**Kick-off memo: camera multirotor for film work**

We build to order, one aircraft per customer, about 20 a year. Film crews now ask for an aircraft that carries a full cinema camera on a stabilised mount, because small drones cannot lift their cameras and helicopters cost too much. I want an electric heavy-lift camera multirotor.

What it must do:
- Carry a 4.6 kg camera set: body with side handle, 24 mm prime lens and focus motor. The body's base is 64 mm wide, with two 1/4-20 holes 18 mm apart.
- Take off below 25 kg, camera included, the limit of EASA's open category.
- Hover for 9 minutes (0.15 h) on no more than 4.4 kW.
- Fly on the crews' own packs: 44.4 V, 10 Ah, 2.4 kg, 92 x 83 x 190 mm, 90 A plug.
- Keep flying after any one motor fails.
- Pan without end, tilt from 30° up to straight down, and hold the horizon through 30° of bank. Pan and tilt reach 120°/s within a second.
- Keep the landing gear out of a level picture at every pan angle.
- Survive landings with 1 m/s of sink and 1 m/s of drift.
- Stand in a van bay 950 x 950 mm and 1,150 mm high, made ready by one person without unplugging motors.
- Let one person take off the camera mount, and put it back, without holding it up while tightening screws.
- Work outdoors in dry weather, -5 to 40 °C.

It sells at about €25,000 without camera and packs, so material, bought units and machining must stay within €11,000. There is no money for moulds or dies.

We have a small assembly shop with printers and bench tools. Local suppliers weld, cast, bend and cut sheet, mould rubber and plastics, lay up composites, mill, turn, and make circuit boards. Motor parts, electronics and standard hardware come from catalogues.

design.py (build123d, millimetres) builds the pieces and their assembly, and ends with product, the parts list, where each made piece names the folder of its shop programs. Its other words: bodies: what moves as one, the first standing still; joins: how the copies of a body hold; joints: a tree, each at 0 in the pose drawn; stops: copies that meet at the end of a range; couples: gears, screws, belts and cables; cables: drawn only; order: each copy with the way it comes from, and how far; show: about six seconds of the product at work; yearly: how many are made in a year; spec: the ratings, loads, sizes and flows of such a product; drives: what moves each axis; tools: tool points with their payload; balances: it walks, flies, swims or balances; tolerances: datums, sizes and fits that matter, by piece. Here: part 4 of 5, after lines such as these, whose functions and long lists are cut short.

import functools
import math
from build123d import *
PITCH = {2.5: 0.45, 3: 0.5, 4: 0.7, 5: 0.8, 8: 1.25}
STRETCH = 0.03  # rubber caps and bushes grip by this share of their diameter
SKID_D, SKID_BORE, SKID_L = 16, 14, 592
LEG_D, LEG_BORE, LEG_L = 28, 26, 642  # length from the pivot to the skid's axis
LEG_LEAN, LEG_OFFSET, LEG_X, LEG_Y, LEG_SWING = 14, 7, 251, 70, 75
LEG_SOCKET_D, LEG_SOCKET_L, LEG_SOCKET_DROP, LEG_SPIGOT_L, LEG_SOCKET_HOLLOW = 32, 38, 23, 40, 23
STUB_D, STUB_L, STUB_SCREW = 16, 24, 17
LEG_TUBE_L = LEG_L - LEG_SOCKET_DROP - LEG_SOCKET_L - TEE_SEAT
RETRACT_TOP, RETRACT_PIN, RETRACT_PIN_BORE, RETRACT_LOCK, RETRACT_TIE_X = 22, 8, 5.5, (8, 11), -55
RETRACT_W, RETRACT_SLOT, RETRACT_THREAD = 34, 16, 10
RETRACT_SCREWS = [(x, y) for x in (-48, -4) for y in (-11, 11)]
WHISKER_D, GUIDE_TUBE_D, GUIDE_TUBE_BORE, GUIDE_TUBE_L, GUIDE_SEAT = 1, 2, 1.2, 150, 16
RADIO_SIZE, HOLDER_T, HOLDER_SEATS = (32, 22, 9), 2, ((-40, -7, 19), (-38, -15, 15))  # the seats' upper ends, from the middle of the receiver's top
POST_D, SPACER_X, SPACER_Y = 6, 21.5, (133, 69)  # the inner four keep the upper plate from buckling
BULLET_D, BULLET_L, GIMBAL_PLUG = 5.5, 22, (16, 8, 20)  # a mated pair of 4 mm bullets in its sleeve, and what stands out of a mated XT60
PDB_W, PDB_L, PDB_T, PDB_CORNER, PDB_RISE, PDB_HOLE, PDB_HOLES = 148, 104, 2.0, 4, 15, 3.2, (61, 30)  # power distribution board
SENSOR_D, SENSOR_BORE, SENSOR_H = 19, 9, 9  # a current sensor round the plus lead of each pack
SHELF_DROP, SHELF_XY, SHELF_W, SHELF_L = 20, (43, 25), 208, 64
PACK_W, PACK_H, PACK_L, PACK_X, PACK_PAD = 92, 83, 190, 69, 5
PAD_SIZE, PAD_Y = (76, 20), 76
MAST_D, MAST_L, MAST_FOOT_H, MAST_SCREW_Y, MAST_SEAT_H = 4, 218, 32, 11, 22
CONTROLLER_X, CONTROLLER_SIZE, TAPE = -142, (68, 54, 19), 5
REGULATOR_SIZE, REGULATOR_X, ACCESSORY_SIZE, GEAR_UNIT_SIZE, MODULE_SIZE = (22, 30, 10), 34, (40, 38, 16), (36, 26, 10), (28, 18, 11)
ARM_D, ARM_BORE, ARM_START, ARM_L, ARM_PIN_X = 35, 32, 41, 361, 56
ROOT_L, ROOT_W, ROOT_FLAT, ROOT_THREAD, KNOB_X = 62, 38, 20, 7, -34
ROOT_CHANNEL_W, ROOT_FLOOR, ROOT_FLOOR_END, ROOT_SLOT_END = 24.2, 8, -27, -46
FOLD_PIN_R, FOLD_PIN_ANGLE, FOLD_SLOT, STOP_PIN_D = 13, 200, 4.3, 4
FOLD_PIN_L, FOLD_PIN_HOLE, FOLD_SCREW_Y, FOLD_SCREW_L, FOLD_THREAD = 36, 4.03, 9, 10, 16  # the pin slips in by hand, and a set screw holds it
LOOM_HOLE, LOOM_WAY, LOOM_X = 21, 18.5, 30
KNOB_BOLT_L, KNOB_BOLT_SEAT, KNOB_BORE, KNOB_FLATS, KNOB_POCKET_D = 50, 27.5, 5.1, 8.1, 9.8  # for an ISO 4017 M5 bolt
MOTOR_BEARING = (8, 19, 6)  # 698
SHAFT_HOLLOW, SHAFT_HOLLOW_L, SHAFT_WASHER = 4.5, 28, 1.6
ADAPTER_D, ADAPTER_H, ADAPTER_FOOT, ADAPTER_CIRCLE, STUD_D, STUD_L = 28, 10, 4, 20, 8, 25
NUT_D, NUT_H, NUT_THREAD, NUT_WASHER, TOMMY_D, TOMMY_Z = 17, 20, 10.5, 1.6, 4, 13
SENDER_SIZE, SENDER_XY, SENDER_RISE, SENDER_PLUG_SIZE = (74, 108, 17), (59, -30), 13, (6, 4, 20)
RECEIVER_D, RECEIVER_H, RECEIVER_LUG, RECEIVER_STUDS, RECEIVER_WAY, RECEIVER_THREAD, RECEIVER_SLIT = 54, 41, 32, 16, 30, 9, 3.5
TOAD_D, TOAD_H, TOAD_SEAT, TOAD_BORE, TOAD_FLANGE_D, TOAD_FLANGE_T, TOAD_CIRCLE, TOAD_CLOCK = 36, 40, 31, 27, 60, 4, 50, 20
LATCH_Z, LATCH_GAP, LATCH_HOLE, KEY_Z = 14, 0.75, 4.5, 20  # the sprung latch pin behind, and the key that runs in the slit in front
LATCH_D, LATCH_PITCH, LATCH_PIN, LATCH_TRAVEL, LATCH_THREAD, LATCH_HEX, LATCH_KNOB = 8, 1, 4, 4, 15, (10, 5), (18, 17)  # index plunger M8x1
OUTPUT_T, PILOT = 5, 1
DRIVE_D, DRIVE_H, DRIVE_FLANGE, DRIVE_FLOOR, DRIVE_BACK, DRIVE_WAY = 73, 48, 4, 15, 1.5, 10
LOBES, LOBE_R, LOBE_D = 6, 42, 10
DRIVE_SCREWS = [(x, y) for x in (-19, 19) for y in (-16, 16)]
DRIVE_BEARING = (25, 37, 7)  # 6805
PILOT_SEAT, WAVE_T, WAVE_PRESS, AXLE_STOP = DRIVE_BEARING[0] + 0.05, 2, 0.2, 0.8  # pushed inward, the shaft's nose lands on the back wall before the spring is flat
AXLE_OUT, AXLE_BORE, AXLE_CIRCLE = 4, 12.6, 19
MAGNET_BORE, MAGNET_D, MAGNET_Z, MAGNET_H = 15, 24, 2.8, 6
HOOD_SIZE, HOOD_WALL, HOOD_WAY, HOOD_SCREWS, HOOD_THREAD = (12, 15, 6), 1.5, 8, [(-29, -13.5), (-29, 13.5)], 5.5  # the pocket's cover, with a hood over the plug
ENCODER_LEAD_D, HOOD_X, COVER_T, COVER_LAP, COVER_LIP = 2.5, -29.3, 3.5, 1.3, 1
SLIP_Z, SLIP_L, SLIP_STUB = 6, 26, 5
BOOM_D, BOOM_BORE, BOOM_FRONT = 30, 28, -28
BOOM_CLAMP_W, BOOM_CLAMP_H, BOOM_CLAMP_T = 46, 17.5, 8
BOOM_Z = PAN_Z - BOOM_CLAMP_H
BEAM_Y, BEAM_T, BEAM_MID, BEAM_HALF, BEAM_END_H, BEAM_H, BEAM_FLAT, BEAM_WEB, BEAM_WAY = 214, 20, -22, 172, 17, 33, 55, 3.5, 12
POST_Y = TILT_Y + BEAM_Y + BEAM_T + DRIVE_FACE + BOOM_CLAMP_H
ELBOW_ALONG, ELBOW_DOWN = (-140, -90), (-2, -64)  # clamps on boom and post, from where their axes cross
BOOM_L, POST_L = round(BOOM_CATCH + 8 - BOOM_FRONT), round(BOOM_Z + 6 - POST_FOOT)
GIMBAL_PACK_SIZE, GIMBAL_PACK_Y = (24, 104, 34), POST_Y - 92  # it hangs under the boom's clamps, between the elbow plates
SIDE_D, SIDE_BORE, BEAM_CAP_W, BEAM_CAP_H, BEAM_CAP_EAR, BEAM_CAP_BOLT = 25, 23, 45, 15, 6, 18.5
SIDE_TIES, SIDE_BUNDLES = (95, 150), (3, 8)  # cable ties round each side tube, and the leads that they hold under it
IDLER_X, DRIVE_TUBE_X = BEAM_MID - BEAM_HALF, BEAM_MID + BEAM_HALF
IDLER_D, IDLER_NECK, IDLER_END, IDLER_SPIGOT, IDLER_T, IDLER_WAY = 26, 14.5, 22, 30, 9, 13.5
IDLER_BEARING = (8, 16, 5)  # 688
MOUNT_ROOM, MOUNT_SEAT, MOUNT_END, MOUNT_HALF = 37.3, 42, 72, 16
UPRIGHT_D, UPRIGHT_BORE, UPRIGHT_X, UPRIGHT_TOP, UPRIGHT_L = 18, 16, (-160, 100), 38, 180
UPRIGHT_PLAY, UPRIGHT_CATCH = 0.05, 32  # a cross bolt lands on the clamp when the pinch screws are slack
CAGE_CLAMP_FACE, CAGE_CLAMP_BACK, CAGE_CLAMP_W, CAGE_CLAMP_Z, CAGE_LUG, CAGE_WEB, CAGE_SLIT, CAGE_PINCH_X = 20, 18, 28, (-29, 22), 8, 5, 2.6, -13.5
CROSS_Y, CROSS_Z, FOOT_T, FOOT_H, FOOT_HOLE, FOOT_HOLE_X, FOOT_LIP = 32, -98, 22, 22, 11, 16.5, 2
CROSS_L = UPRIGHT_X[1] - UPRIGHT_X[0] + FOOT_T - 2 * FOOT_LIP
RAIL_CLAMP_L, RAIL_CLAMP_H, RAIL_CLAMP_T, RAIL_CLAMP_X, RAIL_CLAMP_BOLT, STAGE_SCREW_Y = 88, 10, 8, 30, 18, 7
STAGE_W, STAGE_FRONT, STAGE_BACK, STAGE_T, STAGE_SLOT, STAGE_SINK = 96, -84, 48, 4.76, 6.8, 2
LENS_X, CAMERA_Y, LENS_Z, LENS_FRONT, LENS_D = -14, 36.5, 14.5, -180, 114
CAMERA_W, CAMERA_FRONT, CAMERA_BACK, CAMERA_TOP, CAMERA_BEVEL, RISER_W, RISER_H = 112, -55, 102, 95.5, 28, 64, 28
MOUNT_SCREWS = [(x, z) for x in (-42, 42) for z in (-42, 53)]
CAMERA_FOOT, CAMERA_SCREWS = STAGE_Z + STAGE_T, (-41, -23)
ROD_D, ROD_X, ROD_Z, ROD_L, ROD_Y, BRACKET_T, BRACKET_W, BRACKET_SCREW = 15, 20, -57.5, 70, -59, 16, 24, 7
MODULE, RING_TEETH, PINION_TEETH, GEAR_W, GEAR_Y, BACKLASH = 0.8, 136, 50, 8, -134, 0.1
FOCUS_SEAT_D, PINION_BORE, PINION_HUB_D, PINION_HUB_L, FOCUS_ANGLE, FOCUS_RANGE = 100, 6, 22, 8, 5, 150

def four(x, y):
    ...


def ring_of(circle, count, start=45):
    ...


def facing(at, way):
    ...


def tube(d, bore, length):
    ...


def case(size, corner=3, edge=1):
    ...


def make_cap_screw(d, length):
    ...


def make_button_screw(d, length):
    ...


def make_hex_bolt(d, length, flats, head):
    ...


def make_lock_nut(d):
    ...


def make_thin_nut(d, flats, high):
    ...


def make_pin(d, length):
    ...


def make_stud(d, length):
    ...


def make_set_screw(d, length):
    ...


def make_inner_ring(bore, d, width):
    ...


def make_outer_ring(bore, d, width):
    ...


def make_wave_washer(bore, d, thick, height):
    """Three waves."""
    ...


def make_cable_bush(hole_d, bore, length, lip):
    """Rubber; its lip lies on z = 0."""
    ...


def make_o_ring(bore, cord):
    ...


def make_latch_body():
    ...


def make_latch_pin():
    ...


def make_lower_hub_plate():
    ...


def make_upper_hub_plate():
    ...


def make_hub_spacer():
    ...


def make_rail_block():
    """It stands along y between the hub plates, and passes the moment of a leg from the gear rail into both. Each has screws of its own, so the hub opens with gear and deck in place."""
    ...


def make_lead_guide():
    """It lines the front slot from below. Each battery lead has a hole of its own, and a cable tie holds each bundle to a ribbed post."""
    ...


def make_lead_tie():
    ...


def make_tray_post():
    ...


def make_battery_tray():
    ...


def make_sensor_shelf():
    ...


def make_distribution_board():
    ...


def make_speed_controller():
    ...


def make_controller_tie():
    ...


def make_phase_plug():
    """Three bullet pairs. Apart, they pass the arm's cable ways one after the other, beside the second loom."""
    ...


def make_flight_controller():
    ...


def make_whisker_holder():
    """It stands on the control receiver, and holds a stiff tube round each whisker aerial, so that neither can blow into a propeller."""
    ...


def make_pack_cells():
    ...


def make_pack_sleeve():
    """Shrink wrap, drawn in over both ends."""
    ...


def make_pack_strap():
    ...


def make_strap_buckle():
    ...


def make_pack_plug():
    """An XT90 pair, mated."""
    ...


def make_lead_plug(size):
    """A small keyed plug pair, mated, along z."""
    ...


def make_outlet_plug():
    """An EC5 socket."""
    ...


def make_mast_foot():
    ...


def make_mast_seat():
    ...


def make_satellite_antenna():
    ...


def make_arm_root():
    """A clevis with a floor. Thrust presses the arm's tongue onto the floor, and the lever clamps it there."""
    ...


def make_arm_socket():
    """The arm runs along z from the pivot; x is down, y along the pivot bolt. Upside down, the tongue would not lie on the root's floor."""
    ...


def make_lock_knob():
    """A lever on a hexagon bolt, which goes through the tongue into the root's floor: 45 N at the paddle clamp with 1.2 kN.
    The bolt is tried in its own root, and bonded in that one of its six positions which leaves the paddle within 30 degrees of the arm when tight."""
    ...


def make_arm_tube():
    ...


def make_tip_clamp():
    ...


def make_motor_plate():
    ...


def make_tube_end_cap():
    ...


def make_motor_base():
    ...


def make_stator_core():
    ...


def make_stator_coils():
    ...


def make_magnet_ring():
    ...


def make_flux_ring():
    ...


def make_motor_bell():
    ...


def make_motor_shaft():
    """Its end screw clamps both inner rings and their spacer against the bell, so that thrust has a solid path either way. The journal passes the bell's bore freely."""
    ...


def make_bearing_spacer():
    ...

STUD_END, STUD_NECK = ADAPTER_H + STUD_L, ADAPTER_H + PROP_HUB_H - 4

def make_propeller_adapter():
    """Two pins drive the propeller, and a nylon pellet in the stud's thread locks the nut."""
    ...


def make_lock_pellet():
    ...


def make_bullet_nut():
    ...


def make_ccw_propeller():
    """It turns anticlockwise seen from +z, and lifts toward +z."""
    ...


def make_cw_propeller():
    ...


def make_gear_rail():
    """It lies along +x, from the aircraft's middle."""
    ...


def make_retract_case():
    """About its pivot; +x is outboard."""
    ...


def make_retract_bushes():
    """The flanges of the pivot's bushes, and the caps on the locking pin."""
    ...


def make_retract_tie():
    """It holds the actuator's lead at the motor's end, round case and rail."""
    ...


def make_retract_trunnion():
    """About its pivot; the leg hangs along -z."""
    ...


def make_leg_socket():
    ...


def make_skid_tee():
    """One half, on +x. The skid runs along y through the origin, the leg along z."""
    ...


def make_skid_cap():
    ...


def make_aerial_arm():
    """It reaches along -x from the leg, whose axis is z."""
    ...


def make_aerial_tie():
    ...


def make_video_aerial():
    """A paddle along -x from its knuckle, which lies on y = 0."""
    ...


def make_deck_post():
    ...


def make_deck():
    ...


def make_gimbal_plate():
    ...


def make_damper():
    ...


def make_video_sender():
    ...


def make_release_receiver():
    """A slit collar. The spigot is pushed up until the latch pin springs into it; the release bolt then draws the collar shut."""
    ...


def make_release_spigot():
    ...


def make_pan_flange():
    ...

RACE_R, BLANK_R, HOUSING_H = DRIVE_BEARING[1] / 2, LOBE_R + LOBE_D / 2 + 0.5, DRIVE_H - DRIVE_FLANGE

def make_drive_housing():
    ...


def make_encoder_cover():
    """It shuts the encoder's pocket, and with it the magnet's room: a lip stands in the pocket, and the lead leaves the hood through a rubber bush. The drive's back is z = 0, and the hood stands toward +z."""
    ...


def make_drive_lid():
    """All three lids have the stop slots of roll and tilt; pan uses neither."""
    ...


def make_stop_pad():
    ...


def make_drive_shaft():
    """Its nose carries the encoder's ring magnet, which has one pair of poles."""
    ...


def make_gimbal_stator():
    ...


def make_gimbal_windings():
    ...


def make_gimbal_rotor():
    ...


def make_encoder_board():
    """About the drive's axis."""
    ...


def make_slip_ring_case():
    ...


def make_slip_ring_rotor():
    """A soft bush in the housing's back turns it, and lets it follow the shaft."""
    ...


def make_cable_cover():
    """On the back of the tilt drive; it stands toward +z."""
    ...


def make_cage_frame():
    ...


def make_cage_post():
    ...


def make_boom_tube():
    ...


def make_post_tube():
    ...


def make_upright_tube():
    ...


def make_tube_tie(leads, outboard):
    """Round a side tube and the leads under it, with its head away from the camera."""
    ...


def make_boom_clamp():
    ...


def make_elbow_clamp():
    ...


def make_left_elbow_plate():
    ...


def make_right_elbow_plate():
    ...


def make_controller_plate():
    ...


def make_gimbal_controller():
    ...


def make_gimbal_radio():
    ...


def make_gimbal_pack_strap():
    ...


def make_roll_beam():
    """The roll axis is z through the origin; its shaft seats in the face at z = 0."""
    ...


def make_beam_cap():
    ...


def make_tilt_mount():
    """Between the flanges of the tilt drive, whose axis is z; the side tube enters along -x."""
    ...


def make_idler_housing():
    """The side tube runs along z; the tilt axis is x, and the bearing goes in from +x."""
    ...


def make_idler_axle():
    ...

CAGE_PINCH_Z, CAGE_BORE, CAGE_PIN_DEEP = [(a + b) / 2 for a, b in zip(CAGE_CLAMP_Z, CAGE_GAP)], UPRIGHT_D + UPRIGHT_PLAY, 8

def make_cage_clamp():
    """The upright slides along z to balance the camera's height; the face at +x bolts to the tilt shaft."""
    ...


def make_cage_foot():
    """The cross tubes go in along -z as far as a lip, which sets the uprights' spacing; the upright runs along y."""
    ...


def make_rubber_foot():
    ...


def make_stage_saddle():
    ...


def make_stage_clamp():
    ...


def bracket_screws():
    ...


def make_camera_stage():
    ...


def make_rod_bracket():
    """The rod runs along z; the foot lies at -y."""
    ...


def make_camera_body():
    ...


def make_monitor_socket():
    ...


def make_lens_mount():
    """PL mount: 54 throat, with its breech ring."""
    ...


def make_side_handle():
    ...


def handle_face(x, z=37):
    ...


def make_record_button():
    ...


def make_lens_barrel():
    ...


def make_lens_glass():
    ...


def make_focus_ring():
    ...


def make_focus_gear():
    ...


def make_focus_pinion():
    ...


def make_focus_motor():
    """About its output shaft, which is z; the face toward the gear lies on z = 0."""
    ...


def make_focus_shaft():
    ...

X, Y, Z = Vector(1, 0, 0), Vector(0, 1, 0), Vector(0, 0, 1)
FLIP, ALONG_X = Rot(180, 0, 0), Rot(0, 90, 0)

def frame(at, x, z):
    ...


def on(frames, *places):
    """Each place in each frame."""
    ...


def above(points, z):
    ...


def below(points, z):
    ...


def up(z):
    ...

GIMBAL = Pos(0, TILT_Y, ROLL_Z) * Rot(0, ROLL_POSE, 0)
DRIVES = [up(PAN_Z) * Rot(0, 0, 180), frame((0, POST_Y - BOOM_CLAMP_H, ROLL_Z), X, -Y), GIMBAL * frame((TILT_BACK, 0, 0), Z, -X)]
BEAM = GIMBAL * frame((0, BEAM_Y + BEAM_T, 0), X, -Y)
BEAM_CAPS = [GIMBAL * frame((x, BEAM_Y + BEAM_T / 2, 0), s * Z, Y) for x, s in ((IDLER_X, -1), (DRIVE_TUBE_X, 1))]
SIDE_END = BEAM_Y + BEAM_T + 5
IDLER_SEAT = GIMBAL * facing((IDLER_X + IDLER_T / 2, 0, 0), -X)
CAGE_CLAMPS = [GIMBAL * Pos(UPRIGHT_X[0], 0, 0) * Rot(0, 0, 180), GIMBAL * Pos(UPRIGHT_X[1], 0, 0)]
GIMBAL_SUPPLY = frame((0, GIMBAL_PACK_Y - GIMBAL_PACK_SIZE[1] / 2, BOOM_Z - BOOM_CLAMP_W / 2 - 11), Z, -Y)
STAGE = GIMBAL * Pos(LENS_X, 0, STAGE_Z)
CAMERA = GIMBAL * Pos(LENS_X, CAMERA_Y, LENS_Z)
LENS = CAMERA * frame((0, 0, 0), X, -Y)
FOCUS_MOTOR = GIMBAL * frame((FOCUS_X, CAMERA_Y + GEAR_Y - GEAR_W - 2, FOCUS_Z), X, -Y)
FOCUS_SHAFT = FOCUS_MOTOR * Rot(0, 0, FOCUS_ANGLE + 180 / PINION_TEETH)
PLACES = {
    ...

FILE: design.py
    "Gimbal battery": [Pos(0, GIMBAL_PACK_Y, BOOM_Z - BOOM_CLAMP_W / 2 - GIMBAL_PACK_SIZE[2])],
    "Gimbal plug": [GIMBAL_SUPPLY],
    "Gimbal strap": [Pos(0, POST_Y + sum(ELBOW_ALONG) / 2, BOOM_Z)],

    "Roll beam": [BEAM],
    "Beam screw": on([BEAM], *above(ring_of(AXLE_CIRCLE, 4), BEAM_T)),
    "Beam grommet": [BEAM * up(BEAM_T)],
    "Beam cap": BEAM_CAPS,
    "Cap screw": on(BEAM_CAPS, *[facing((s * BEAM_CAP_BOLT, BEAM_CAP_EAR, 0), Y) for s in (-1, 1)]),
    "Idler tube": [GIMBAL * facing((IDLER_X, IDLER_END, 0), Y)],
    "Drive tube": [GIMBAL * facing((DRIVE_TUBE_X, MOUNT_SEAT, 0), Y)],
    "Idler tie": [GIMBAL * frame((IDLER_X, y, 0), X, Y) for y in SIDE_TIES],
    "Drive tie": [GIMBAL * frame((DRIVE_TUBE_X, y, 0), X, Y) for y in SIDE_TIES],
    "Idler housing": [GIMBAL * frame((IDLER_X, 0, 0), X, Y)],
    "Idler bearing outer ring": [IDLER_SEAT],
    "Idler bearing inner ring": [IDLER_SEAT],
    "Tilt mount": [DRIVES[2] * up(DRIVE_FLANGE) * Rot(0, 0, 90)],
    "Mount screw": on(DRIVES[2:], *below(ring_of(2 * LOBE_R, LOBES, 0)[1:3], 0), *above(ring_of(2 * LOBE_R, LOBES, 0)[1:3], DRIVE_H)),
    "Cable cover": [DRIVES[2] * Rot(0, 180, 0)],
    "Cover screw": on([DRIVES[2] * Rot(0, 180, 0)], *above([DRIVE_SCREWS[0], DRIVE_SCREWS[-1]], COVER_T)),

    "Idler axle": [CAGE_CLAMPS[0] * frame((CAGE_CLAMP_FACE, 0, 0), Z, X)],
    "Cage clamp": CAGE_CLAMPS,
    "Axle screw": on(CAGE_CLAMPS, *[facing((CAGE_CLAMP_FACE - CAGE_WEB, y, z), -X) for y, z in ring_of(AXLE_CIRCLE, 4)]),
    "Pinch screw": on(CAGE_CLAMPS, *[facing((CAGE_PINCH_X, -CAGE_CLAMP_W / 2, z), -Y) for z in CAGE_PINCH_Z]),
    "Upright tube": on(CAGE_CLAMPS, up(UPRIGHT_TOP - UPRIGHT_L)),
    "Upright bolt": [GIMBAL * facing((x, -UPRIGHT_D / 2, UPRIGHT_CATCH), -Y) for x in UPRIGHT_X],
    "Upright nut": [GIMBAL * facing((x, UPRIGHT_D / 2, UPRIGHT_CATCH), Y) for x in UPRIGHT_X],
    "Rubber foot": on(CAGE_CLAMPS, up(UPRIGHT_TOP - UPRIGHT_L - 3)),
    "Cage foot": [GIMBAL * frame((x, 0, CROSS_Z), s * Y, s * X) for x, s in zip(UPRIGHT_X, (1, -1))],
    "Cross tube": [GIMBAL * facing((UPRIGHT_X[0] - FOOT_T / 2 + FOOT_LIP, s * CROSS_Y, CROSS_Z), X) for s in (-1, 1)],
    "Stage saddle": [GIMBAL * frame((LENS_X + x, 0, CROSS_Z), Y, X) for x in (-RAIL_CLAMP_X, RAIL_CLAMP_X)],
    "Stage clamp": [GIMBAL * frame((LENS_X + x, 0, CROSS_Z), -Y, X) for x in (-RAIL_CLAMP_X, RAIL_CLAMP_X)],
    "Stage clamp screw": on([STAGE], *below(four(RAIL_CLAMP_X, RAIL_CLAMP_BOLT), -2 * RAIL_CLAMP_H)),
    "Camera stage": [STAGE],
    "Stage screw": on([STAGE], *above(four(RAIL_CLAMP_X, STAGE_SCREW_Y), STAGE_T - STAGE_SINK)),
    "Camera sensor": [STAGE * Pos(-2, -68, 0) * FLIP],
    "Rod bracket": [GIMBAL * frame((ROD_X, ROD_Y, ROD_Z), X, -Y)],
    "Bracket screw": on([STAGE], *below(bracket_screws(), 0)),
    "Lens rod": [GIMBAL * facing((ROD_X, ROD_Y, ROD_Z), -Y)],
    "Camera screw": on([STAGE], *below([(0, CAMERA_Y + y) for y in CAMERA_SCREWS], 0)),
    "Camera body": [CAMERA],
    "Side handle": [CAMERA],
    "Record button": [CAMERA * handle_face(-39)],
    "Monitor socket": [CAMERA * facing((CAMERA_W / 2 + 14, CAMERA_FRONT + 10, 36), -Y)],
    "Lens mount": [LENS * up(-CAMERA_FRONT)],
    "Lens mount screw": on([LENS], *above(MOUNT_SCREWS, 6 - CAMERA_FRONT)),
    "Lens barrel": [LENS],
    "Lens glass": [LENS],
    "Focus ring": [LENS],
    "Focus gear": [LENS * up(-GEAR_Y) * Rot(0, 0, FOCUS_ANGLE)],
    "Focus motor": [FOCUS_MOTOR],
    "Focus shaft": [FOCUS_SHAFT],
    "Focus pinion": [FOCUS_SHAFT * up(-2 - GEAR_W)],
    "Pinion screw": [FOCUS_SHAFT * facing((PINION_BORE / 2 + 7.5, 0, -2 - GEAR_W - PINION_HUB_L / 2), X)],
}


def copies(name, piece):
    return [place * piece for place in PLACES[name]]


if __name__ == "__main__":
    assembly = Compound(children=[
        *copies("Lower hub plate", make_lower_hub_plate()),  # Lower hub plate
        *copies("Upper hub plate", make_upper_hub_plate()),  # Upper hub plate
        *copies("Arm root", make_arm_root()),  # Arm root
        *copies("Root dowel", make_pin(3, 8)),  # Root dowel
        *copies("Root screw", make_button_screw(3, 8)),  # Root screw
        *copies("Hub spacer", make_hub_spacer()),  # Hub spacer
        *copies("Spacer screw", make_button_screw(3, 8)),  # Spacer screw
        *copies("Rail block", make_rail_block()),  # Rail block
        *copies("Board spacer", tube(POST_D, 3, PDB_RISE)),  # Board spacer
        *copies("Board screw", make_button_screw(3, 8)),  # Board screw
        *copies("Distribution board", make_distribution_board()),  # Distribution board
        *copies("Current sensor", tube(SENSOR_D, SENSOR_BORE, SENSOR_H)),  # Current sensor
        *copies("Lead guide", make_lead_guide()),  # Lead guide
        *copies("Guide screw", make_button_screw(3, 10)),  # Guide screw
        *copies("Lead tie", make_lead_tie()),  # Lead tie
        *copies("Speed controller", make_speed_controller()),  # Speed controller
        *copies("Phase plug", make_phase_plug()),  # Phase plug
        *copies("Controller tie", make_controller_tie()),  # Controller tie
        *copies("Controller pad", case((60, 46, TAPE), 2, 0)),  # Controller pad
        *copies("Flight controller", make_flight_controller()),  # Flight controller
        *copies("Avionics regulator", case(REGULATOR_SIZE)),  # Avionics regulator
        *copies("Accessory regulator", case(ACCESSORY_SIZE)),  # Accessory regulator
        *copies("Gear controller", case(GEAR_UNIT_SIZE, 2)),  # Gear controller
        *copies("Inertial sensor", case((40, 36, 17))),  # Inertial sensor
        *copies("Status lamp", case(MODULE_SIZE, 2)),  # Status lamp
        *copies("Telemetry radio", case(MODULE_SIZE, 2)),  # Telemetry radio
        *copies("Radio receiver", case(RADIO_SIZE, 2)),  # Radio receiver
        *copies("Whisker holder", make_whisker_holder()),  # Whisker holder
        *copies("Whisker tube", tube(GUIDE_TUBE_D, GUIDE_TUBE_BORE, GUIDE_TUBE_L)),  # Whisker tube
        *copies("Tray post", make_tray_post()),  # Tray post
        *copies("Tray screw", make_button_screw(3, 8)),  # Tray screw
        *copies("Battery tray", make_battery_tray()),  # Battery tray
        *copies("Shelf spacer", tube(POST_D, 3, SHELF_DROP)),  # Shelf spacer
        *copies("Shelf screw", make_button_screw(3, 8)),  # Shelf screw
        *copies("Sensor shelf", make_sensor_shelf()),  # Sensor shelf
        *copies("Mast foot", make_mast_foot()),  # Mast foot
        *copies("Mast screw", make_button_screw(3, 6)),  # Mast screw
        *copies("Mast", tube(MAST_D, 2, MAST_L)),  # Mast
        *copies("Mast seat", make_mast_seat()),  # Mast seat
        *copies("Satellite antenna", make_satellite_antenna()),  # Satellite antenna
        *copies("Pack pad", case((*PAD_SIZE, PACK_PAD), 3, 0)),  # Pack pad
        *copies("Battery cells", make_pack_cells()),  # Battery cells
        *copies("Battery sleeve", make_pack_sleeve()),  # Battery sleeve
        *copies("Pack strap", make_pack_strap()),  # Pack strap
        *copies("Strap buckle", make_strap_buckle()),  # Strap buckle
        *copies("Pack plug", make_pack_plug()),  # Pack plug
        *copies("Balance plug", case((19, 7, 8), 0.6, 0)),  # Balance plug
        *copies("Outlet plug", make_outlet_plug()),  # Outlet plug
        *copies("Arm socket", make_arm_socket()),  # Arm socket
        *copies("Pivot bolt", make_button_screw(5, 50)),  # Pivot bolt
        *copies("Pivot nut", make_lock_nut(5)),  # Pivot nut
        *copies("Fold pin", make_pin(STOP_PIN_D, FOLD_PIN_L)),  # Fold pin
        *copies("Fold screw", make_set_screw(3, FOLD_SCREW_L)),  # Fold screw
        *copies("Knob ring", make_o_ring(5, 1.5)),  # Knob ring
        *copies("Lock knob", make_lock_knob()),  # Lock knob
        *copies("Lock bolt", make_hex_bolt(5, KNOB_BOLT_L, 8, 3.5)),  # Lock bolt
        *copies("Loom grommet", make_cable_bush(LOOM_HOLE, LOOM_WAY, 7, 24)),  # Loom grommet
        *copies("Arm tube", make_arm_tube()),  # Arm tube
        *copies("Socket pin", make_pin(3, 6)),  # Socket pin
        *copies("Tube end cap", make_tube_end_cap()),  # Tube end cap
        *copies("Tip clamp", make_tip_clamp()),  # Tip clamp
        *copies("Pod pin", make_pin(3, 6)),  # Pod pin
        *copies("Motor plate", make_motor_plate()),  # Motor plate
        *copies("Tip bolt", make_cap_screw(3, 60)),  # Tip bolt
        *copies("Tip nut", make_lock_nut(3)),  # Tip nut
        *copies("Motor base", make_motor_base()),  # Motor base
        *copies("Motor screw", make_cap_screw(4, 10)),  # Motor screw
        *copies("Motor bearing outer ring", make_outer_ring(*MOTOR_BEARING)),  # Motor bearing outer ring
        *copies("Motor bearing inner ring", make_inner_ring(*MOTOR_BEARING)),  # Motor bearing inner ring
        *copies("Motor stator", make_stator_core()),  # Motor stator
        *copies("Motor windings", make_stator_coils()),  # Motor windings
        *copies("Motor bell", make_motor_bell()),  # Motor bell
        *copies("Flux ring", make_flux_ring()),  # Flux ring
        *copies("Rotor magnets", make_magnet_ring()),  # Rotor magnets
        *copies("Motor shaft", make_motor_shaft()),  # Motor shaft
        *copies("Bearing spacer", make_bearing_spacer()),  # Bearing spacer
        *copies("Shaft washer", tube(12, 4.3, SHAFT_WASHER)),  # Shaft washer
        *copies("Shaft screw", make_button_screw(4, 10)),  # Shaft screw
        *copies("Propeller adapter", make_propeller_adapter()),  # Propeller adapter
        *copies("Adapter screw", make_cap_screw(3, 10)),  # Adapter screw
        *copies("Drive pin", make_pin(3, 12)),  # Drive pin
        *copies("Lock pellet", make_lock_pellet()),  # Lock pellet
        *copies("Propeller CCW", make_ccw_propeller()),  # Propeller CCW
        *copies("Propeller CW", make_cw_propeller()),  # Propeller CW
        *copies("Propeller washer", tube(16, 8.4, NUT_WASHER)),  # Propeller washer
        *copies("Bullet nut", make_bullet_nut()),  # Bullet nut
        *copies("Gear rail", make_gear_rail()),  # Gear rail
        *copies("Rail bolt", make_cap_screw(4, 20)),  # Rail bolt
        *copies("Rail screw", make_button_screw(4, 12)),  # Rail screw
        *copies("Retract case", make_retract_case()),  # Retract case
        *copies("Retract bushes", make_retract_bushes()),  # Retract bushes
        *copies("Retract trunnion", make_retract_trunnion()),  # Retract trunnion
        *copies("Retract screw", make_button_screw(4, 14)),  # Retract screw
        *copies("Retract tie", make_retract_tie()),  # Retract tie
        *copies("Leg socket", make_leg_socket()),  # Leg socket
        *copies("Leg screw", make_button_screw(4, 14)),  # Leg screw
        *copies("Leg tube", tube(LEG_D, LEG_BORE, LEG_TUBE_L)),  # Leg tube
        *copies("Skid tee", make_skid_tee()),  # Skid tee
        *copies("Tee screw", make_cap_screw(3, 14)),  # Tee screw
        *copies("Skid", tube(SKID_D, SKID_BORE, SKID_L)),  # Skid
        *copies("Front skid cap", make_skid_cap()),  # Front skid cap
        *copies("Rear skid cap", make_skid_cap()),  # Rear skid cap
        *copies("Aerial arm", make_aerial_arm()),  # Aerial arm
        *copies("Aerial tie", make_aerial_tie()),  # Aerial tie
        *copies("Video aerial", make_video_aerial()),  # Video aerial
        *copies("Aerial screw", make_cap_screw(3, 20)),  # Aerial screw
        *copies("Aerial nut", make_lock_nut(3)),  # Aerial nut
        *copies("Deck post", make_deck_post()),  # Deck post
        *copies("Deck stud", make_stud(4, 30)),  # Deck stud
        *copies("Deck", make_deck()),  # Deck
        *copies("Deck screw", make_button_screw(4, 12)),  # Deck screw
        *copies("Damper", make_damper()),  # Damper
        *copies("Gimbal plate", make_gimbal_plate()),  # Gimbal plate
        *copies("Sender pad", case((56, 60, SENDER_RISE), 3, 0)),  # Sender pad
        *copies("Sender plug", make_lead_plug(SENDER_PLUG_SIZE)),  # Sender plug
        *copies("Video sender", make_video_sender()),  # Video sender
        *copies("Release receiver", make_release_receiver()),  # Release receiver
        *copies("Release stud", make_stud(3, 30)),  # Release stud
        *copies("Release nut", make_lock_nut(3)),  # Release nut
        *copies("Release bolt", make_cap_screw(5, 50)),  # Release bolt
        *copies("Latch body", make_latch_body()),  # Latch body
        *copies("Latch pin", make_latch_pin()),  # Latch pin
        *copies("Latch nut", make_thin_nut(LATCH_D, 13, 4)),  # Latch nut
        *copies("Release spigot", make_release_spigot()),  # Release spigot
        *copies("Spigot key", make_pin(3, 8)),  # Spigot key
        *copies("Spigot screw", make_cap_screw(3, 8)),  # Spigot screw
        *copies("Pan flange", make_pan_flange()),  # Pan flange
        *copies("Flange screw", make_cap_screw(3, 12)),  # Flange screw
        *copies("Drive housing", make_drive_housing()),  # Drive housing
        *copies("Drive lid", make_drive_lid()),  # Drive lid
        *copies("Lid screw", make_cap_screw(2.5, 8)),  # Lid screw
        *copies("Lid dowel", make_pin(2, 6)),  # Lid dowel
        *copies("Stop pad", make_stop_pad()),  # Stop pad
        *copies("Stop pin", make_pin(STOP_PIN_D, 12)),  # Stop pin
        *copies("Wave washer", make_wave_washer(31, 36.5, 0.46, WAVE_T + WAVE_PRESS)),  # Wave washer
        *copies("Drive bearing outer ring", make_outer_ring(*DRIVE_BEARING)),  # Drive bearing outer ring
        *copies("Drive bearing inner ring", make_inner_ring(*DRIVE_BEARING)),  # Drive bearing inner ring
        *copies("Encoder board", make_encoder_board()),  # Encoder board
        *copies("Encoder screw", make_button_screw(2.5, 6)),  # Encoder screw

        *copies("Encoder cover", make_encoder_cover()),  # Encoder cover
        *copies("Hood screw", make_button_screw(2.5, 6)),  # Hood screw
        *copies("Hood bush", make_cable_bush(HOOD_WAY, ENCODER_LEAD_D, 2.5, 10)),  # Hood bush
        *copies("Gimbal stator", make_gimbal_stator()),  # Gimbal stator
        *copies("Gimbal windings", make_gimbal_windings()),  # Gimbal windings
        *copies("Gimbal rotor", make_gimbal_rotor()),  # Gimbal rotor
        *copies("Drive shaft", make_drive_shaft()),  # Drive shaft
        *copies("Encoder magnet", tube(MAGNET_D, MAGNET_BORE, MAGNET_H)),  # Encoder magnet
        *copies("Slip ring case", make_slip_ring_case()),  # Slip ring case
        *copies("Slip ring rotor", make_slip_ring_rotor()),  # Slip ring rotor
        *copies("Slip ring bush", make_cable_bush(DRIVE_WAY, SLIP_STUB * (1 - STRETCH), 2.5, 13)),  # Slip ring bush
        *copies("Cage frame", make_cage_frame()),  # Cage frame
        *copies("Cage post", make_cage_post()),  # Cage post
        *copies("Cage screw", make_button_screw(3, 8)),  # Cage screw
        *copies("Lobe screw", make_button_screw(3, 12)),  # Lobe screw
        *copies("Lobe spacer", tube(POST_D, 3, HOUSING_H - DRIVE_FLANGE)),  # Lobe spacer
        *copies("Boom tube", make_boom_tube()),  # Boom tube
        *copies("Boom bolt", make_cap_screw(3, 35)),  # Boom bolt
        *copies("Boom nut", make_lock_nut(3)),  # Boom nut
        *copies("Post tube", make_post_tube()),  # Post tube
        *copies("Post bolt", make_cap_screw(3, 40)),  # Post bolt
        *copies("Post nut", make_lock_nut(3)),  # Post nut
        *copies("Boom clamp", make_boom_clamp()),  # Boom clamp
        *copies("Elbow clamp", make_elbow_clamp()),  # Elbow clamp
        *copies("Pan bolt", make_cap_screw(3, 40)),  # Pan bolt
        *copies("Left elbow plate", make_left_elbow_plate()),  # Left elbow plate
        *copies("Right elbow plate", make_right_elbow_plate()),  # Right elbow plate
        *copies("Elbow bolt", make_cap_screw(3, 25)),  # Elbow bolt
        *copies("Elbow screw", make_cap_screw(3, 8)),  # Elbow screw
        *copies("Controller plate", make_controller_plate()),  # Controller plate
        *copies("Roll bolt", make_cap_screw(3, 45)),  # Roll bolt
        *copies("Gimbal controller", make_gimbal_controller()),  # Gimbal controller
        *copies("Controller screw", make_button_screw(3, 8)),  # Controller screw
        *copies("Gimbal radio", make_gimbal_radio()),  # Gimbal radio
        *copies("Lens radio", case((24, 28, 20), 2)),  # Lens radio
        *copies("Gimbal battery", case(GIMBAL_PACK_SIZE, 1, 0)),  # Gimbal battery
        *copies("Gimbal plug", make_lead_plug(GIMBAL_PLUG)),  # Gimbal plug
        *copies("Gimbal strap", make_gimbal_pack_strap()),  # Gimbal strap
        *copies("Roll beam", make_roll_beam()),  # Roll beam
        *copies("Beam screw", make_cap_screw(3, 25)),  # Beam screw
        *copies("Beam grommet", make_cable_bush(BEAM_WAY, DRIVE_WAY, BEAM_T - PILOT, 13.2)),  # Beam grommet
        *copies("Beam cap", make_beam_cap()),  # Beam cap
        *copies("Cap screw", make_cap_screw(3, 12)),  # Cap screw
        *copies("Idler tube", tube(SIDE_D, SIDE_BORE, SIDE_END - IDLER_END)),  # Idler tube
        *copies("Drive tube", tube(SIDE_D, SIDE_BORE, SIDE_END - MOUNT_SEAT)),  # Drive tube
        *copies("Idler tie", make_tube_tie(SIDE_BUNDLES[0], -1)),  # Idler tie
        *copies("Drive tie", make_tube_tie(SIDE_BUNDLES[1], 1)),  # Drive tie
        *copies("Idler housing", make_idler_housing()),  # Idler housing
        *copies("Idler bearing outer ring", make_outer_ring(*IDLER_BEARING)),  # Idler bearing outer ring
        *copies("Idler bearing inner ring", make_inner_ring(*IDLER_BEARING)),  # Idler bearing inner ring
        *copies("Tilt mount", make_tilt_mount()),  # Tilt mount
        *copies("Mount screw", make_cap_screw(3, 10)),  # Mount screw
        *copies("Cable cover", make_cable_cover()),  # Cable cover
        *copies("Cover screw", make_cap_screw(3, 10)),  # Cover screw
        *copies("Idler axle", make_idler_axle()),  # Idler axle
        *copies("Cage clamp", make_cage_clamp()),  # Cage clamp
        *copies("Axle screw", make_cap_screw(3, 10)),  # Axle screw
        *copies("Pinch screw", make_cap_screw(3, 25)),  # Pinch screw
        *copies("Upright tube", make_upright_tube()),  # Upright tube
        *copies("Upright bolt", make_cap_screw(3, 25)),  # Upright bolt
        *copies("Upright nut", make_lock_nut(3)),  # Upright nut
        *copies("Rubber foot", make_rubber_foot()),  # Rubber foot
        *copies("Cage foot", make_cage_foot()),  # Cage foot
        *copies("Cross tube", tube(SKID_D, SKID_BORE, CROSS_L)),  # Cross tube
        *copies("Stage saddle", make_stage_saddle()),  # Stage saddle
        *copies("Stage clamp", make_stage_clamp()),  # Stage clamp
        *copies("Stage clamp screw", make_cap_screw(3, 16)),  # Stage clamp screw
        *copies("Camera stage", make_camera_stage()),  # Camera stage
        *copies("Stage screw", make_button_screw(3, 10)),  # Stage screw
        *copies("Camera sensor", case((26, 22, 9), 2)),  # Camera sensor
        *copies("Rod bracket", make_rod_bracket()),  # Rod bracket
        *copies("Bracket screw", make_cap_screw(3, 10)),  # Bracket screw
        *copies("Lens rod", tube(ROD_D, 12, ROD_L)),  # Lens rod
        *copies("Camera screw", make_cap_screw(6.35, 12.7)),  # Camera screw
        *copies("Camera body", make_camera_body()),  # Camera body
        *copies("Side handle", make_side_handle()),  # Side handle
        *copies("Record button", make_record_button()),  # Record button
        *copies("Monitor socket", make_monitor_socket()),  # Monitor socket
        *copies("Lens mount", make_lens_mount()),  # Lens mount
        *copies("Lens mount screw", make_cap_screw(3, 12)),  # Lens mount screw
        *copies("Lens barrel", make_lens_barrel()),  # Lens barrel
        *copies("Lens glass", make_lens_glass()),  # Lens glass
        *copies("Focus ring", make_focus_ring()),  # Focus ring
        *copies("Focus gear", make_focus_gear()),  # Focus gear
        *copies("Focus motor", make_focus_motor()),  # Focus motor
        *copies("Focus shaft", make_focus_shaft()),  # Focus shaft
        *copies("Focus pinion", make_focus_pinion()),  # Focus pinion
        *copies("Pinion screw", make_set_screw(3, 8)),  # Pinion screw
    ])


# What is made and what is bought

ALU, ALU75 = "aluminium 6061-T6", "aluminium 7075-T6"
BLACK, BRIGHT, CARBON = "#1a1a1c anodised", "aluminium", "#2b2b2d plastic"
FLIGHT_PACK = "lithium polymer battery 12S 44.4 V 10 Ah 25C, with 8 AWG leads and balance lead"
OUTRUNNER_STATOR = "wound stator for brushless outrunner motor 6215, 170 KV, 24 slots, 44.4 V 50 A"
TORQUE_STATOR = "wound stator for frameless brushless motor 60 x 16, 18 slots, 14.8 V, 0.6 ohm, 0.8 N m at 7 A, 2.2 N m at 20 A for 2 s"
RETRACT = "electric retract actuator for aircraft to 35 kg, 4.8 to 6 V 1 A, 3 N m at stall, self-locking, 8 mm pivot, 5 mm hardened pin in end locks for 90 N m, with limit switches"
SLIP_RING = "capsule slip ring 12.5 x 26, one HD video channel and 12 ways of 2 A"
CINEMA_CAMERA = "cinema camera 60 W, with media module and a side handle that holds its own battery"
PRIME_LENS = "PL prime lens 24 mm, front 114"
FOCUS_DRIVE = "lens gear motor 12 V, 0.3 N m at 1 A, 0.45 N m at its peak of 1.5 A, with encoder and 15 mm rod clamp"
LATCH_UNIT = "index plunger M8x1, pin 4, travel 4, no rest position"
CABLE_TIE = "cable tie 2.5 x 160, nylon, 80 N"


def made(folder, material, finish, **more):
    return {"folder": folder, "material": material, "finish": finish, **more}


def bought(name, material, finish, grams, **more):
    return {"bought": name, "material": material, "finish": finish, "grams": grams, **more}


def screw(name, lock="thread lock", finish="blackened steel"):
    """Everything here shakes. Screws that are slackened in use, or go into a plastic case, have a nylon patch; those with a lock nut need neither."""
    return {"bought": f"{name}, {lock}" if lock else name, "finish": finish}


def thread(male, d, start, end, pitch=None):
    return {"male": male, "d": d, "pitch": pitch or PITCH[d], "from": list(start), "to": list(end)}


def carbon_tube(d, bore, length, more=""):
    return bought(f"carbon fibre tube {d} x {bore}, {length:g} long{more}", "carbon fibre", CARBON, round(math.pi / 4 * (d * d - bore * bore) * length * 1.55e-3, 1))


def spacer(length):
    return bought(f"aluminium round spacer M3 x {length}, threaded, outside 6", "aluminium", BLACK, round(0.06 * length, 2), threads=[thread(False, 3, (0, 0, 0), (0, 0, length))])


PIECES = {
    "Lower hub plate": made("lower_hub_plate", ALU75, BLACK),
    "Upper hub plate": made("upper_hub_plate", ALU75, BLACK),
    "Arm root": made("arm_root", ALU, BLACK, threads=[thread(False, 5, (KNOB_X, 0, ROOT_FLOOR), (KNOB_X, 0, 0))]),
    "Root dowel": {"bought": "ISO2338 3x8"},
    "Root screw": screw("ISO7380 M3x8"),
    "Hub spacer": made("hub_spacer", ALU, BLACK),
    "Spacer screw": screw("ISO7380 M3x8"),
    "Rail block": made("rail_block", ALU, BLACK),
    "Board spacer": spacer(PDB_RISE),
    "Board screw": screw("ISO7380 M3x8"),
    "Distribution board": made("distribution_board", "FR4", "green plastic"),
    "Current sensor": bought("ring Hall current sensor 200 A, 5 V 15 mA, opening 9", "PA6", "black plastic", 7),
    "Lead guide": made("lead_guide", "PA12", "black plastic"),
    "Guide screw": bought("thread-forming screw for plastics 3 x 10, socket head", "steel", "blackened steel", 0.8, threads=[thread(True, 3, (0, 0, 0), (0, 0, -10), -1.3)]),
    "Lead tie": bought(CABLE_TIE, "pa66", "white plastic", 0.45, flexible=True),
    "Speed controller": bought("brushless speed controller 80 A, 12S 50 V, with thermal tape on its edge", "aluminium, circuit board", "black plastic", 62),
    "Phase plug": bought("set of three 4 mm gold bullet connector pairs, 70 A, in coloured sleeves", "brass", "black plastic", 8),
    "Controller tie": bought(CABLE_TIE, "pa66", "white plastic", 0.45, flexible=True),
    "Controller pad": bought("double-sided foam pad 60 x 46 x 5", "foam", "black foam", 2),
    "Flight controller": bought("multirotor flight controller 5 V 3 W, with barometer, two supply inputs and two current sensor inputs", "aluminium, circuit board", "#c8c8cc plastic", 75),
    "Avionics regulator": bought("step-down regulator 18 to 60 V in, 5 V 3 A out, with pack voltage sensing", "aluminium, circuit board", "black plastic", 12),
    "Accessory regulator": bought("step-down regulator 18 to 60 V in, 12 V 3 A and 6 V 5 A out", "aluminium, circuit board", "black plastic", 36),
    "Gear controller": bought("retract controller 6 V, isolated signal input, four outputs each fused at 1.5 A", "PC", "black plastic", 12),
    "Inertial sensor": bought("inertial sensor unit 5 V 0.5 W, three gyroscopes and accelerometers", "aluminium, circuit board", "black plastic", 42),
    "Status lamp": bought("status lamp module 5 V 1 W", "PC", "black plastic", 10),
    "Telemetry radio": bought("telemetry radio 868 or 915 MHz 5 V 0.5 W", "PC", "black plastic", 10),
    "Radio receiver": bought("control receiver 2.4 GHz 5 V 0.3 W, two whisker aerials 200 long", "PC", "black plastic", 10),
    "Whisker holder": made("whisker_holder", "PA12", "black plastic"),
    "Whisker tube": bought("glass-fibre aerial guide tube 2 x 1.2, 150 long", "glass fibre", "black plastic", 0.6),
    "Tray post": made("tray_post", ALU, BLACK),
    "Tray screw": screw("ISO7380 M3x8"),
    "Battery tray": made("battery_tray", ALU75, BLACK),
    "Shelf spacer": spacer(SHELF_DROP),
    "Shelf screw": screw("ISO7380 M3x8"),
    "Sensor shelf": made("sensor_shelf", ALU75, BLACK),
    "Mast foot": made("mast_foot", ALU, BLACK),
    "Mast screw": screw("ISO7380 M3x6"),
    "Mast": carbon_tube(MAST_D, 2, MAST_L),
    "Mast seat": made("mast_seat", ALU, BRIGHT),
    "Satellite antenna": bought("satellite antenna with compass 5 V 0.5 W", "ASA", "black plastic", 35),
    "Pack pad": bought("self-adhesive hook-and-loop pad 76 x 20", "fabric", "black fabric", 1.8),
    "Battery cells": bought(FLIGHT_PACK, "pouch cells", "white plastic", 2370),
    "Battery sleeve": bought(FLIGHT_PACK, "PVC", "#0ca348 plastic", 30),
    "Pack strap": bought("hook-and-loop battery strap 20 x 500", "fabric", "black fabric", 8, flexible=True),
    "Strap buckle": bought("cam buckle for 20 mm strap", "acetal (POM)", "black plastic", 9),
    "Pack plug": bought("XT90 anti-spark plug pair, 90 A, 120 A for 10 s", "PA6", "#f0b040 plastic", 15),
    "Balance plug": bought("balance plug for 12S, two rows of 7 ways", "pa66", "white plastic", 1),
    "Outlet plug": bought("EC5 socket, 120 A", "PA6", "#123f8f plastic", 8),
    "Arm socket": made("arm_socket", ALU, BLACK),
    "Pivot bolt": screw("ISO7380 M5x50", None, "stainless steel"),
    "Pivot nut": {"bought": "ISO7040 M5"},
    "Fold pin": {"bought": "ISO2338 4x36"},
    "Fold screw": screw("ISO4026 M3x10"),
    "Knob ring": {"bought": "ORING 5x1.5"},
    "Lock knob": made("lock_knob", ALU, BLACK),
    "Lock bolt": screw("ISO4017 M5x50", "nylon patch"),
    "Loom grommet": bought("rubber cable bush for a 21 mm hole, 7 long", "rubber", "black rubber", 1.2),
    "Arm tube": carbon_tube(ARM_D, ARM_BORE, ARM_L, ", with two holes in line"),
    "Socket pin": {"bought": "ISO2338 3x6"},
    "Tube end cap": made("tube_end_cap", "PA12", "black plastic"),
    "Tip clamp": made("tip_clamp", ALU, BLACK),
    "Pod pin": {"bought": "ISO2338 3x6"},
    "Motor plate": made("motor_plate", ALU75, BLACK),
    "Tip bolt": screw("ISO4762 M3x60", None),
    "Tip nut": {"bought": "ISO10511 M3", "finish": "blackened steel"},
    "Motor base": made("motor_base", ALU, BLACK),
    "Motor screw": screw("ISO4762 M4x10"),
    "Motor bearing outer ring": {"bought": "BEARING 698"},
    "Motor bearing inner ring": {"bought": "BEARING 698"},
    "Motor stator": bought(OUTRUNNER_STATOR, "laminated silicon steel", "dark grey paint", 158),
    "Motor windings": bought(OUTRUNNER_STATOR, "copper", "copper", 95),
    "Motor bell": made("motor_bell", ALU, BLACK),
    "Flux ring": made("flux_ring", "mild steel S235", "black paint"),
    "Rotor magnets": bought("set of 28 neodymium arc magnets N45SH in a spacing cage, 62.8 x 66.8 x 16", "neodymium", "nickel", 42),
    "Motor shaft": made("motor_shaft", "stainless steel 303", "stainless steel"),
    "Bearing spacer": made("bearing_spacer", ALU75, BRIGHT),
    "Shaft washer": bought("heavy washer DIN7349 M4, 12 x 1.6, 200 HV, zinc steel", "steel", "zinc steel", 1.24),
    "Shaft screw": screw("ISO7380 M4x10"),
    "Propeller adapter": made("propeller_adapter", ALU75, "#55555a anodised", threads=[thread(True, STUD_D, (0, 0, STUD_NECK + 2.5), (0, 0, STUD_END))]),
    "Adapter screw": screw("ISO4762 M3x10"),
    "Drive pin": {"bought": "ISO2338 3x12"},
    "Lock pellet": bought("nylon thread-locking pellet 3 x 4", "pa66", "white plastic", 0.03),
    "Propeller CCW": bought("carbon propeller 21 x 7 inch, CCW, bore 8 and two holes 20 apart", "carbon fibre", CARBON, 48),
    "Propeller CW": bought("carbon propeller 21 x 7 inch, CW, bore 8 and two holes 20 apart", "carbon fibre", CARBON, 48),
    "Propeller washer": {"bought": "ISO7089 M8", "finish": "blackened steel"},
    "Bullet nut": made("bullet_nut", ALU75, BLACK, threads=[thread(False, STUD_D, (0, 0, 0), (0, 0, NUT_THREAD))]),
    "Gear rail": made("gear_rail", ALU75, BLACK),
    "Rail bolt": screw("ISO4762 M4x20"),
    "Rail screw": screw("ISO7380 M4x12"),
    "Retract case": bought(RETRACT, "aluminium", "#303236 plastic", 108, threads=[thread(False, 4, (x, y, RETRACT_TOP), (x, y, RETRACT_TOP - RETRACT_THREAD)) for x, y in RETRACT_SCREWS]),
    "Retract bushes": bought(RETRACT, "brass", "brass", 2),
    "Retract trunnion": bought(RETRACT, "aluminium 7075", BLACK, 40, threads=[thread(False, 4, *[(s * STUB_D / 2 - LEG_OFFSET, 0, -LEG_SOCKET_DROP - STUB_SCREW) for s in (-1, 1)])]),
    "Retract screw": screw("ISO7380 M4x14"),
    "Retract tie": bought(CABLE_TIE, "pa66", "white plastic", 0.45, flexible=True),
    "Leg socket": made("leg_socket", ALU, BLACK),
    "Leg screw": screw("ISO7380 M4x14"),
    "Leg tube": carbon_tube(LEG_D, LEG_BORE, LEG_TUBE_L),
    "Skid tee": made("skid_tee", "PA12", "black plastic"),
    "Tee screw": bought("thread-forming screw for plastics 3 x 14, socket head", "steel", "blackened steel", 1.3, threads=[thread(True, 3, (0, 0, 0), (0, 0, -14), -1.3)]),
    "Skid": carbon_tube(SKID_D, SKID_BORE, SKID_L),
    "Front skid cap": bought("rubber skid cap for 16 mm tube, red", "rubber", "#d83a34 rubber", 18),
    "Rear skid cap": bought("rubber skid cap for 16 mm tube, black", "rubber", "black rubber", 18),
    "Aerial arm": made("aerial_arm", "PA12", "black plastic"),
    "Aerial tie": bought(CABLE_TIE, "pa66", "white plastic", 0.45, flexible=True),
    "Video aerial": bought("paddle aerial 5.8 GHz with swivel eye", "ABS", "black plastic", 14),
    "Aerial screw": screw("ISO4762 M3x20", None),
    "Aerial nut": {"bought": "ISO10511 M3"},
    "Deck post": made("deck_post", ALU, BRIGHT),
    "Deck stud": screw("ROD M4x30, grade 10.9"),
    "Deck": made("deck", ALU75, BRIGHT),
    "Deck screw": screw("ISO7380 M4x12"),
    "Damper": bought("rubber ball damper 20 x 11, for holes of 11", "rubber", "black rubber", 4),
    "Gimbal plate": made("gimbal_plate", ALU75, BLACK),
    "Sender pad": bought("double-sided foam pad 56 x 60 x 13", "foam", "black foam", 5),
    "Sender plug": bought("JST RCY keyed plug pair, 3 A", "pa66", "black plastic", 0.6),
    "Video sender": bought("digital video sender 5.8 GHz 12 V 8 W", "aluminium, circuit board", "#c4c6ca paint", 110),
    "Release receiver": made("release_receiver", ALU, BLACK, threads=[thread(False, LATCH_D, (0, RECEIVER_D / 2, LATCH_Z), (0, TOAD_D / 2, LATCH_Z), LATCH_PITCH)]),
    "Release stud": screw("ROD M3x30"),
    "Release nut": {"bought": "ISO10511 M3"},
    "Release bolt": screw("ISO4762 M5x50", "nylon patch"),
    "Latch body": bought(LATCH_UNIT, "zinc steel", "zinc steel", 6, threads=[thread(True, LATCH_D, (0, 0, -1), (0, 0, -LATCH_THREAD), LATCH_PITCH)]),
    "Latch pin": bought(LATCH_UNIT, "steel pin, blackened, with a pa6 knob", "black plastic", 6),
    "Latch nut": {"bought": "ISO4035 M8x1"},
    "Release spigot": made("release_spigot", ALU, BLACK),
    "Spigot key": {"bought": "ISO2338 3x8"},
    "Spigot screw": screw("ISO4762 M3x8", finish="stainless steel"),
    "Pan flange": made("pan_flange", ALU, BLACK),
    "Flange screw": screw("ISO4762 M3x12"),
    "Drive housing": made("drive_housing", ALU, BLACK),
    "Drive lid": made("drive_lid", ALU, BLACK),
    "Lid screw": screw("ISO4762 M2.5x8"),
    "Lid dowel": {"bought": "ISO2338 2x6"},
    "Stop pad": bought("round rubber cord 5, 90 Shore A, 3.5 long", "rubber", "black rubber", 0.1),
    "Stop pin": {"bought": "ISO2338 4x12"},
    "Wave washer": bought("wave washer for bearings 31 x 36.5 x 0.46, free height 3.8, 60 N at 2", "spring steel", "steel", 1.1, flexible=True),
    "Drive bearing outer ring": {"bought": "BEARING 6805"},
    "Drive bearing inner ring": {"bought": "BEARING 6805"},
    "Encoder board": made("encoder_board", "FR4", "green plastic"),
    "Encoder screw": screw("ISO7380 M2.5x6", finish="stainless steel"),
    "Encoder cover": made("encoder_cover", "PA12", "black plastic"),
    "Hood screw": screw("ISO7380 M2.5x6", "nylon patch", "stainless steel"),
    "Hood bush": bought("slit rubber cable bush for an 8 mm hole, bore 2.5", "rubber", "black rubber", 0.3),
    "Gimbal stator": bought(TORQUE_STATOR, "laminated silicon steel", "steel", 108),
    "Gimbal windings": bought(TORQUE_STATOR, "copper", "copper", 48),
    "Gimbal rotor": bought("rotor ring with 20 neodymium magnets for frameless brushless motor 60 x 16, bore 33, 18 long", "steel ring with neodymium magnets", "nickel", 68),
    "Drive shaft": made("drive_shaft", ALU75, BRIGHT),
    "Encoder magnet": bought("neodymium ring magnet 24 x 15 x 6, N45H, magnetised across its diameter", "neodymium", "nickel", 12.4),
    "Slip ring case": bought(SLIP_RING, "ABS", "black plastic", 7),
    "Slip ring rotor": bought(SLIP_RING, "ABS", "black plastic", 3),
    "Slip ring bush": bought("soft rubber bush for a 10 mm hole, bore 5", "rubber", "black rubber", 0.3),
    "Cage frame": made("cage_frame", ALU75, BLACK),
    "Cage post": made("cage_post", ALU, BLACK),
    "Cage screw": screw("ISO7380 M3x8"),
    "Lobe screw": screw("ISO7380 M3x12"),
    "Lobe spacer": spacer(HOUSING_H - DRIVE_FLANGE),
    "Boom tube": carbon_tube(BOOM_D, BOOM_BORE, BOOM_L, ", cross-drilled"),
    "Boom bolt": screw("ISO4762 M3x35", None),
    "Boom nut": {"bought": "ISO10511 M3", "finish": "blackened steel"},
    "Post tube": carbon_tube(BOOM_D, BOOM_BORE, POST_L, ", cross-drilled"),
    "Post bolt": screw("ISO4762 M3x40", None),
    "Post nut": {"bought": "ISO10511 M3", "finish": "blackened steel"},
    "Boom clamp": made("boom_clamp", ALU, BLACK),
    "Elbow clamp": made("elbow_clamp", ALU, BLACK),
    "Pan bolt": screw("ISO4762 M3x40"),
    "Left elbow plate": made("left_elbow_plate", ALU75, BLACK),
    "Right elbow plate": made("right_elbow_plate", ALU75, BLACK),
    "Elbow bolt": screw("ISO4762 M3x25", "nylon patch"),
    "Elbow screw": screw("ISO4762 M3x8"),
    "Controller plate": made("controller_plate", ALU75, BLACK),
    "Roll bolt": screw("ISO4762 M3x45"),
    "Gimbal controller": bought("three-axis brushless gimbal controller, 12 to 25 V, 3 x 20 A, with SPI encoder inputs and a 5 V output", "ABS", "black plastic", 55, threads=[thread(False, 3, (x, y, 0), (x, y, 8)) for x, y in four(21, 17)]),
    "Controller screw": screw("ISO7380 M3x8", "nylon patch", "stainless steel"),
    "Gimbal radio": bought("gimbal control receiver 2.4 GHz 5 V 0.5 W", "ABS", "black plastic", 35),
    "Lens radio": bought("lens control receiver and 2 A motor driver 2.4 GHz, 10 to 18 V, 1 W", "ABS", "black plastic", 16),
    "Gimbal battery": bought("lithium polymer pack 4S 14.8 V 1.8 Ah 45C, with protection board", "pouch cells", "black plastic", 180),
    "Gimbal plug": bought("XT60 keyed plug pair, 60 A", "PA6", "black plastic", 7),
    "Gimbal strap": bought("hook-and-loop battery strap 20 x 250", "fabric", "black fabric", 4, flexible=True),
    "Roll beam": made("roll_beam", ALU, BLACK),
    "Beam screw": screw("ISO4762 M3x25"),
    "Beam grommet": bought("rubber cable bush for a 12 mm hole, 19 long", "rubber", "black rubber", 1),
    "Beam cap": made("beam_cap", ALU, BLACK),
    "Cap screw": screw("ISO4762 M3x12", "nylon patch"),
    "Idler tube": carbon_tube(SIDE_D, SIDE_BORE, SIDE_END - IDLER_END),
    "Drive tube": carbon_tube(SIDE_D, SIDE_BORE, SIDE_END - MOUNT_SEAT),
    "Idler tie": bought(CABLE_TIE, "pa66", "white plastic", 0.45, flexible=True),
    "Drive tie": bought(CABLE_TIE, "pa66", "white plastic", 0.45, flexible=True),
    "Idler housing": made("idler_housing", ALU, BLACK),
    "Idler bearing outer ring": {"bought": "BEARING 688"},
    "Idler bearing inner ring": {"bought": "BEARING 688"},
    "Tilt mount": made("tilt_mount", ALU, BLACK),
    "Mount screw": screw("ISO4762 M3x10"),
    "Cable cover": made("cable_cover", "PA12", "black plastic"),
    "Cover screw": screw("ISO4762 M3x10"),
    "Idler axle": made("idler_axle", ALU75, BRIGHT),
    "Cage clamp": made("cage_clamp", ALU, BLACK),
    "Axle screw": screw("ISO4762 M3x10"),
    "Pinch screw": screw("ISO4762 M3x25", "nylon patch"),
    "Upright tube": carbon_tube(UPRIGHT_D, UPRIGHT_BORE, UPRIGHT_L, ", cross-drilled"),
    "Upright bolt": screw("ISO4762 M3x25", None),
    "Upright nut": {"bought": "ISO10511 M3", "finish": "blackened steel"},
    "Rubber foot": bought("rubber ferrule for 18 mm tube", "rubber", "black rubber", 3),
    "Cage foot": made("cage_foot", ALU, BLACK),
    "Cross tube": carbon_tube(SKID_D, SKID_BORE, CROSS_L),
    "Stage saddle": made("stage_saddle", ALU, BLACK),
    "Stage clamp": made("stage_clamp", ALU, BLACK),
    "Stage clamp screw": screw("ISO4762 M3x16", "nylon patch"),
    "Camera stage": made("camera_stage", ALU, BLACK),
    "Stage screw": screw("ISO7380 M3x10"),
    "Camera sensor": bought("gimbal inertial sensor 5 V 0.1 W", "ABS", "black plastic", 8),
    "Rod bracket": made("rod_bracket", ALU, BLACK),
    "Bracket screw": screw("ISO4762 M3x10"),
    "Lens rod": carbon_tube(ROD_D, 12, ROD_L),
    "Camera screw": bought("camera screw 1/4-20 x 1/2, nylon patch", "stainless steel 304", "stainless steel", 5, threads=[thread(True, 6.35, (0, 0, 0), (0, 0, -12.7), 1.27)]),
    "Camera body": bought(CINEMA_CAMERA, "aluminium", "#232426 paint", 2350,
                          threads=[*[thread(False, 6.35, (0, y, CAMERA_FOOT - LENS_Z), (0, y, CAMERA_FOOT - LENS_Z + 9), 1.27) for y in CAMERA_SCREWS],
                                   *[thread(False, 3, (x, CAMERA_FRONT, z), (x, CAMERA_FRONT + 8, z)) for x, z in MOUNT_SCREWS]]),
    "Side handle": bought(CINEMA_CAMERA, "aluminium", "#2a2b2d paint", 620),
    "Record button": bought(CINEMA_CAMERA, "aluminium", "#a82418 paint", 2),
    "Monitor socket": bought(CINEMA_CAMERA, "brass", "chrome", 4),
    "Lens mount": bought("PL lens mount with breech-lock clamp ring", "titanium", "stainless steel", 280),
    "Lens mount screw": screw("ISO4762 M3x12", finish="stainless steel"),
    "Lens barrel": bought(PRIME_LENS, "aluminium", "#1c1c1e paint", 780),
    "Lens glass": bought(PRIME_LENS, "glass", "#2a1420 plastic", 100),
    "Focus ring": bought(PRIME_LENS, "aluminium", "#1c1c1e paint", 120),
    "Focus gear": made("focus_gear", ALU, BLACK),
    "Focus motor": bought(FOCUS_DRIVE, "aluminium", "#232426 paint", 300),
    "Focus shaft": bought(FOCUS_DRIVE, "stainless steel 304", "stainless steel", 12),
    "Focus pinion": made("focus_pinion", "acetal (POM)", "black plastic"),
    "Pinion screw": screw("ISO4026 M3x8", None),
}


# Names of copies

def each(*names):
    return [f"{name}-{n + 1}" for name in names for n in range(len(PLACES[name]))]


def share(k, units, *names):
    """The copies that belong to the k-th of so many like units."""
    return [copy for name in names for n, copy in enumerate(each(name)) if n * units // len(PLACES[name]) == k]


def place_of(copy):
    name, number = copy.rsplit("-", 1)
    return PLACES[name][int(number) - 1]


def point(place, at=(0, 0, 0)):
    return [round(v, 3) for v in (place * Pos(*at)).position]


def way(place, local=Z):
    return [round(v, 6) for v in (place * Pos(local)).position - place.position]


# Bodies and joints

CORNERS = ("front left", "front right", "rear right", "rear left")
ARM_NAMES, LOCK_NAMES = [f"{corner} arm" for corner in CORNERS], [f"{corner} lock" for corner in CORNERS]
ROTOR_NAMES = [f"{corner} {level} rotor" for corner in CORNERS for level in ("upper", "lower")]
LEG_NAMES = ("left legs", "right legs")
PROPELLERS = [f"Propeller {hand}-{arm + 1}" for arm in range(4) for hand in ("CCW", "CW")]
ARM_PIECES = ("Arm socket", "Fold pin", "Fold screw", "Knob ring", "Loom grommet", "Arm tube", "Socket pin", "Tube end cap", "Tip clamp", "Pod pin", "Motor plate", "Tip bolt", "Tip nut",
              "Motor base", "Motor screw", "Motor bearing outer ring", "Motor stator", "Motor windings")
ROTOR_PIECES = ("Motor bell", "Flux ring", "Rotor magnets", "Motor shaft", "Bearing spacer", "Shaft washer", "Shaft screw", "Motor bearing inner ring",
                "Propeller adapter", "Adapter screw", "Drive pin", "Lock pellet", "Propeller washer", "Bullet nut")
LEG_PIECES = ("Retract trunnion", "Leg socket", "Leg screw", "Leg tube", "Skid tee", "Tee screw", "Skid", "Front skid cap", "Rear skid cap",
              "Aerial arm", "Aerial tie", "Video aerial", "Aerial screw", "Aerial nut")
HOUSING_PIECES = ("Drive housing", "Drive lid", "Lid screw", "Lid dowel", "Wave washer", "Drive bearing outer ring", "Encoder board", "Encoder screw", "Encoder cover", "Hood screw", "Hood bush",
                  "Gimbal stator", "Gimbal windings")
SHAFT_PIECES = ("Drive shaft", "Encoder magnet", "Gimbal rotor", "Drive bearing inner ring")
CAMERA_PIECES = ("Camera body", "Side handle", "Record button", "Monitor socket")
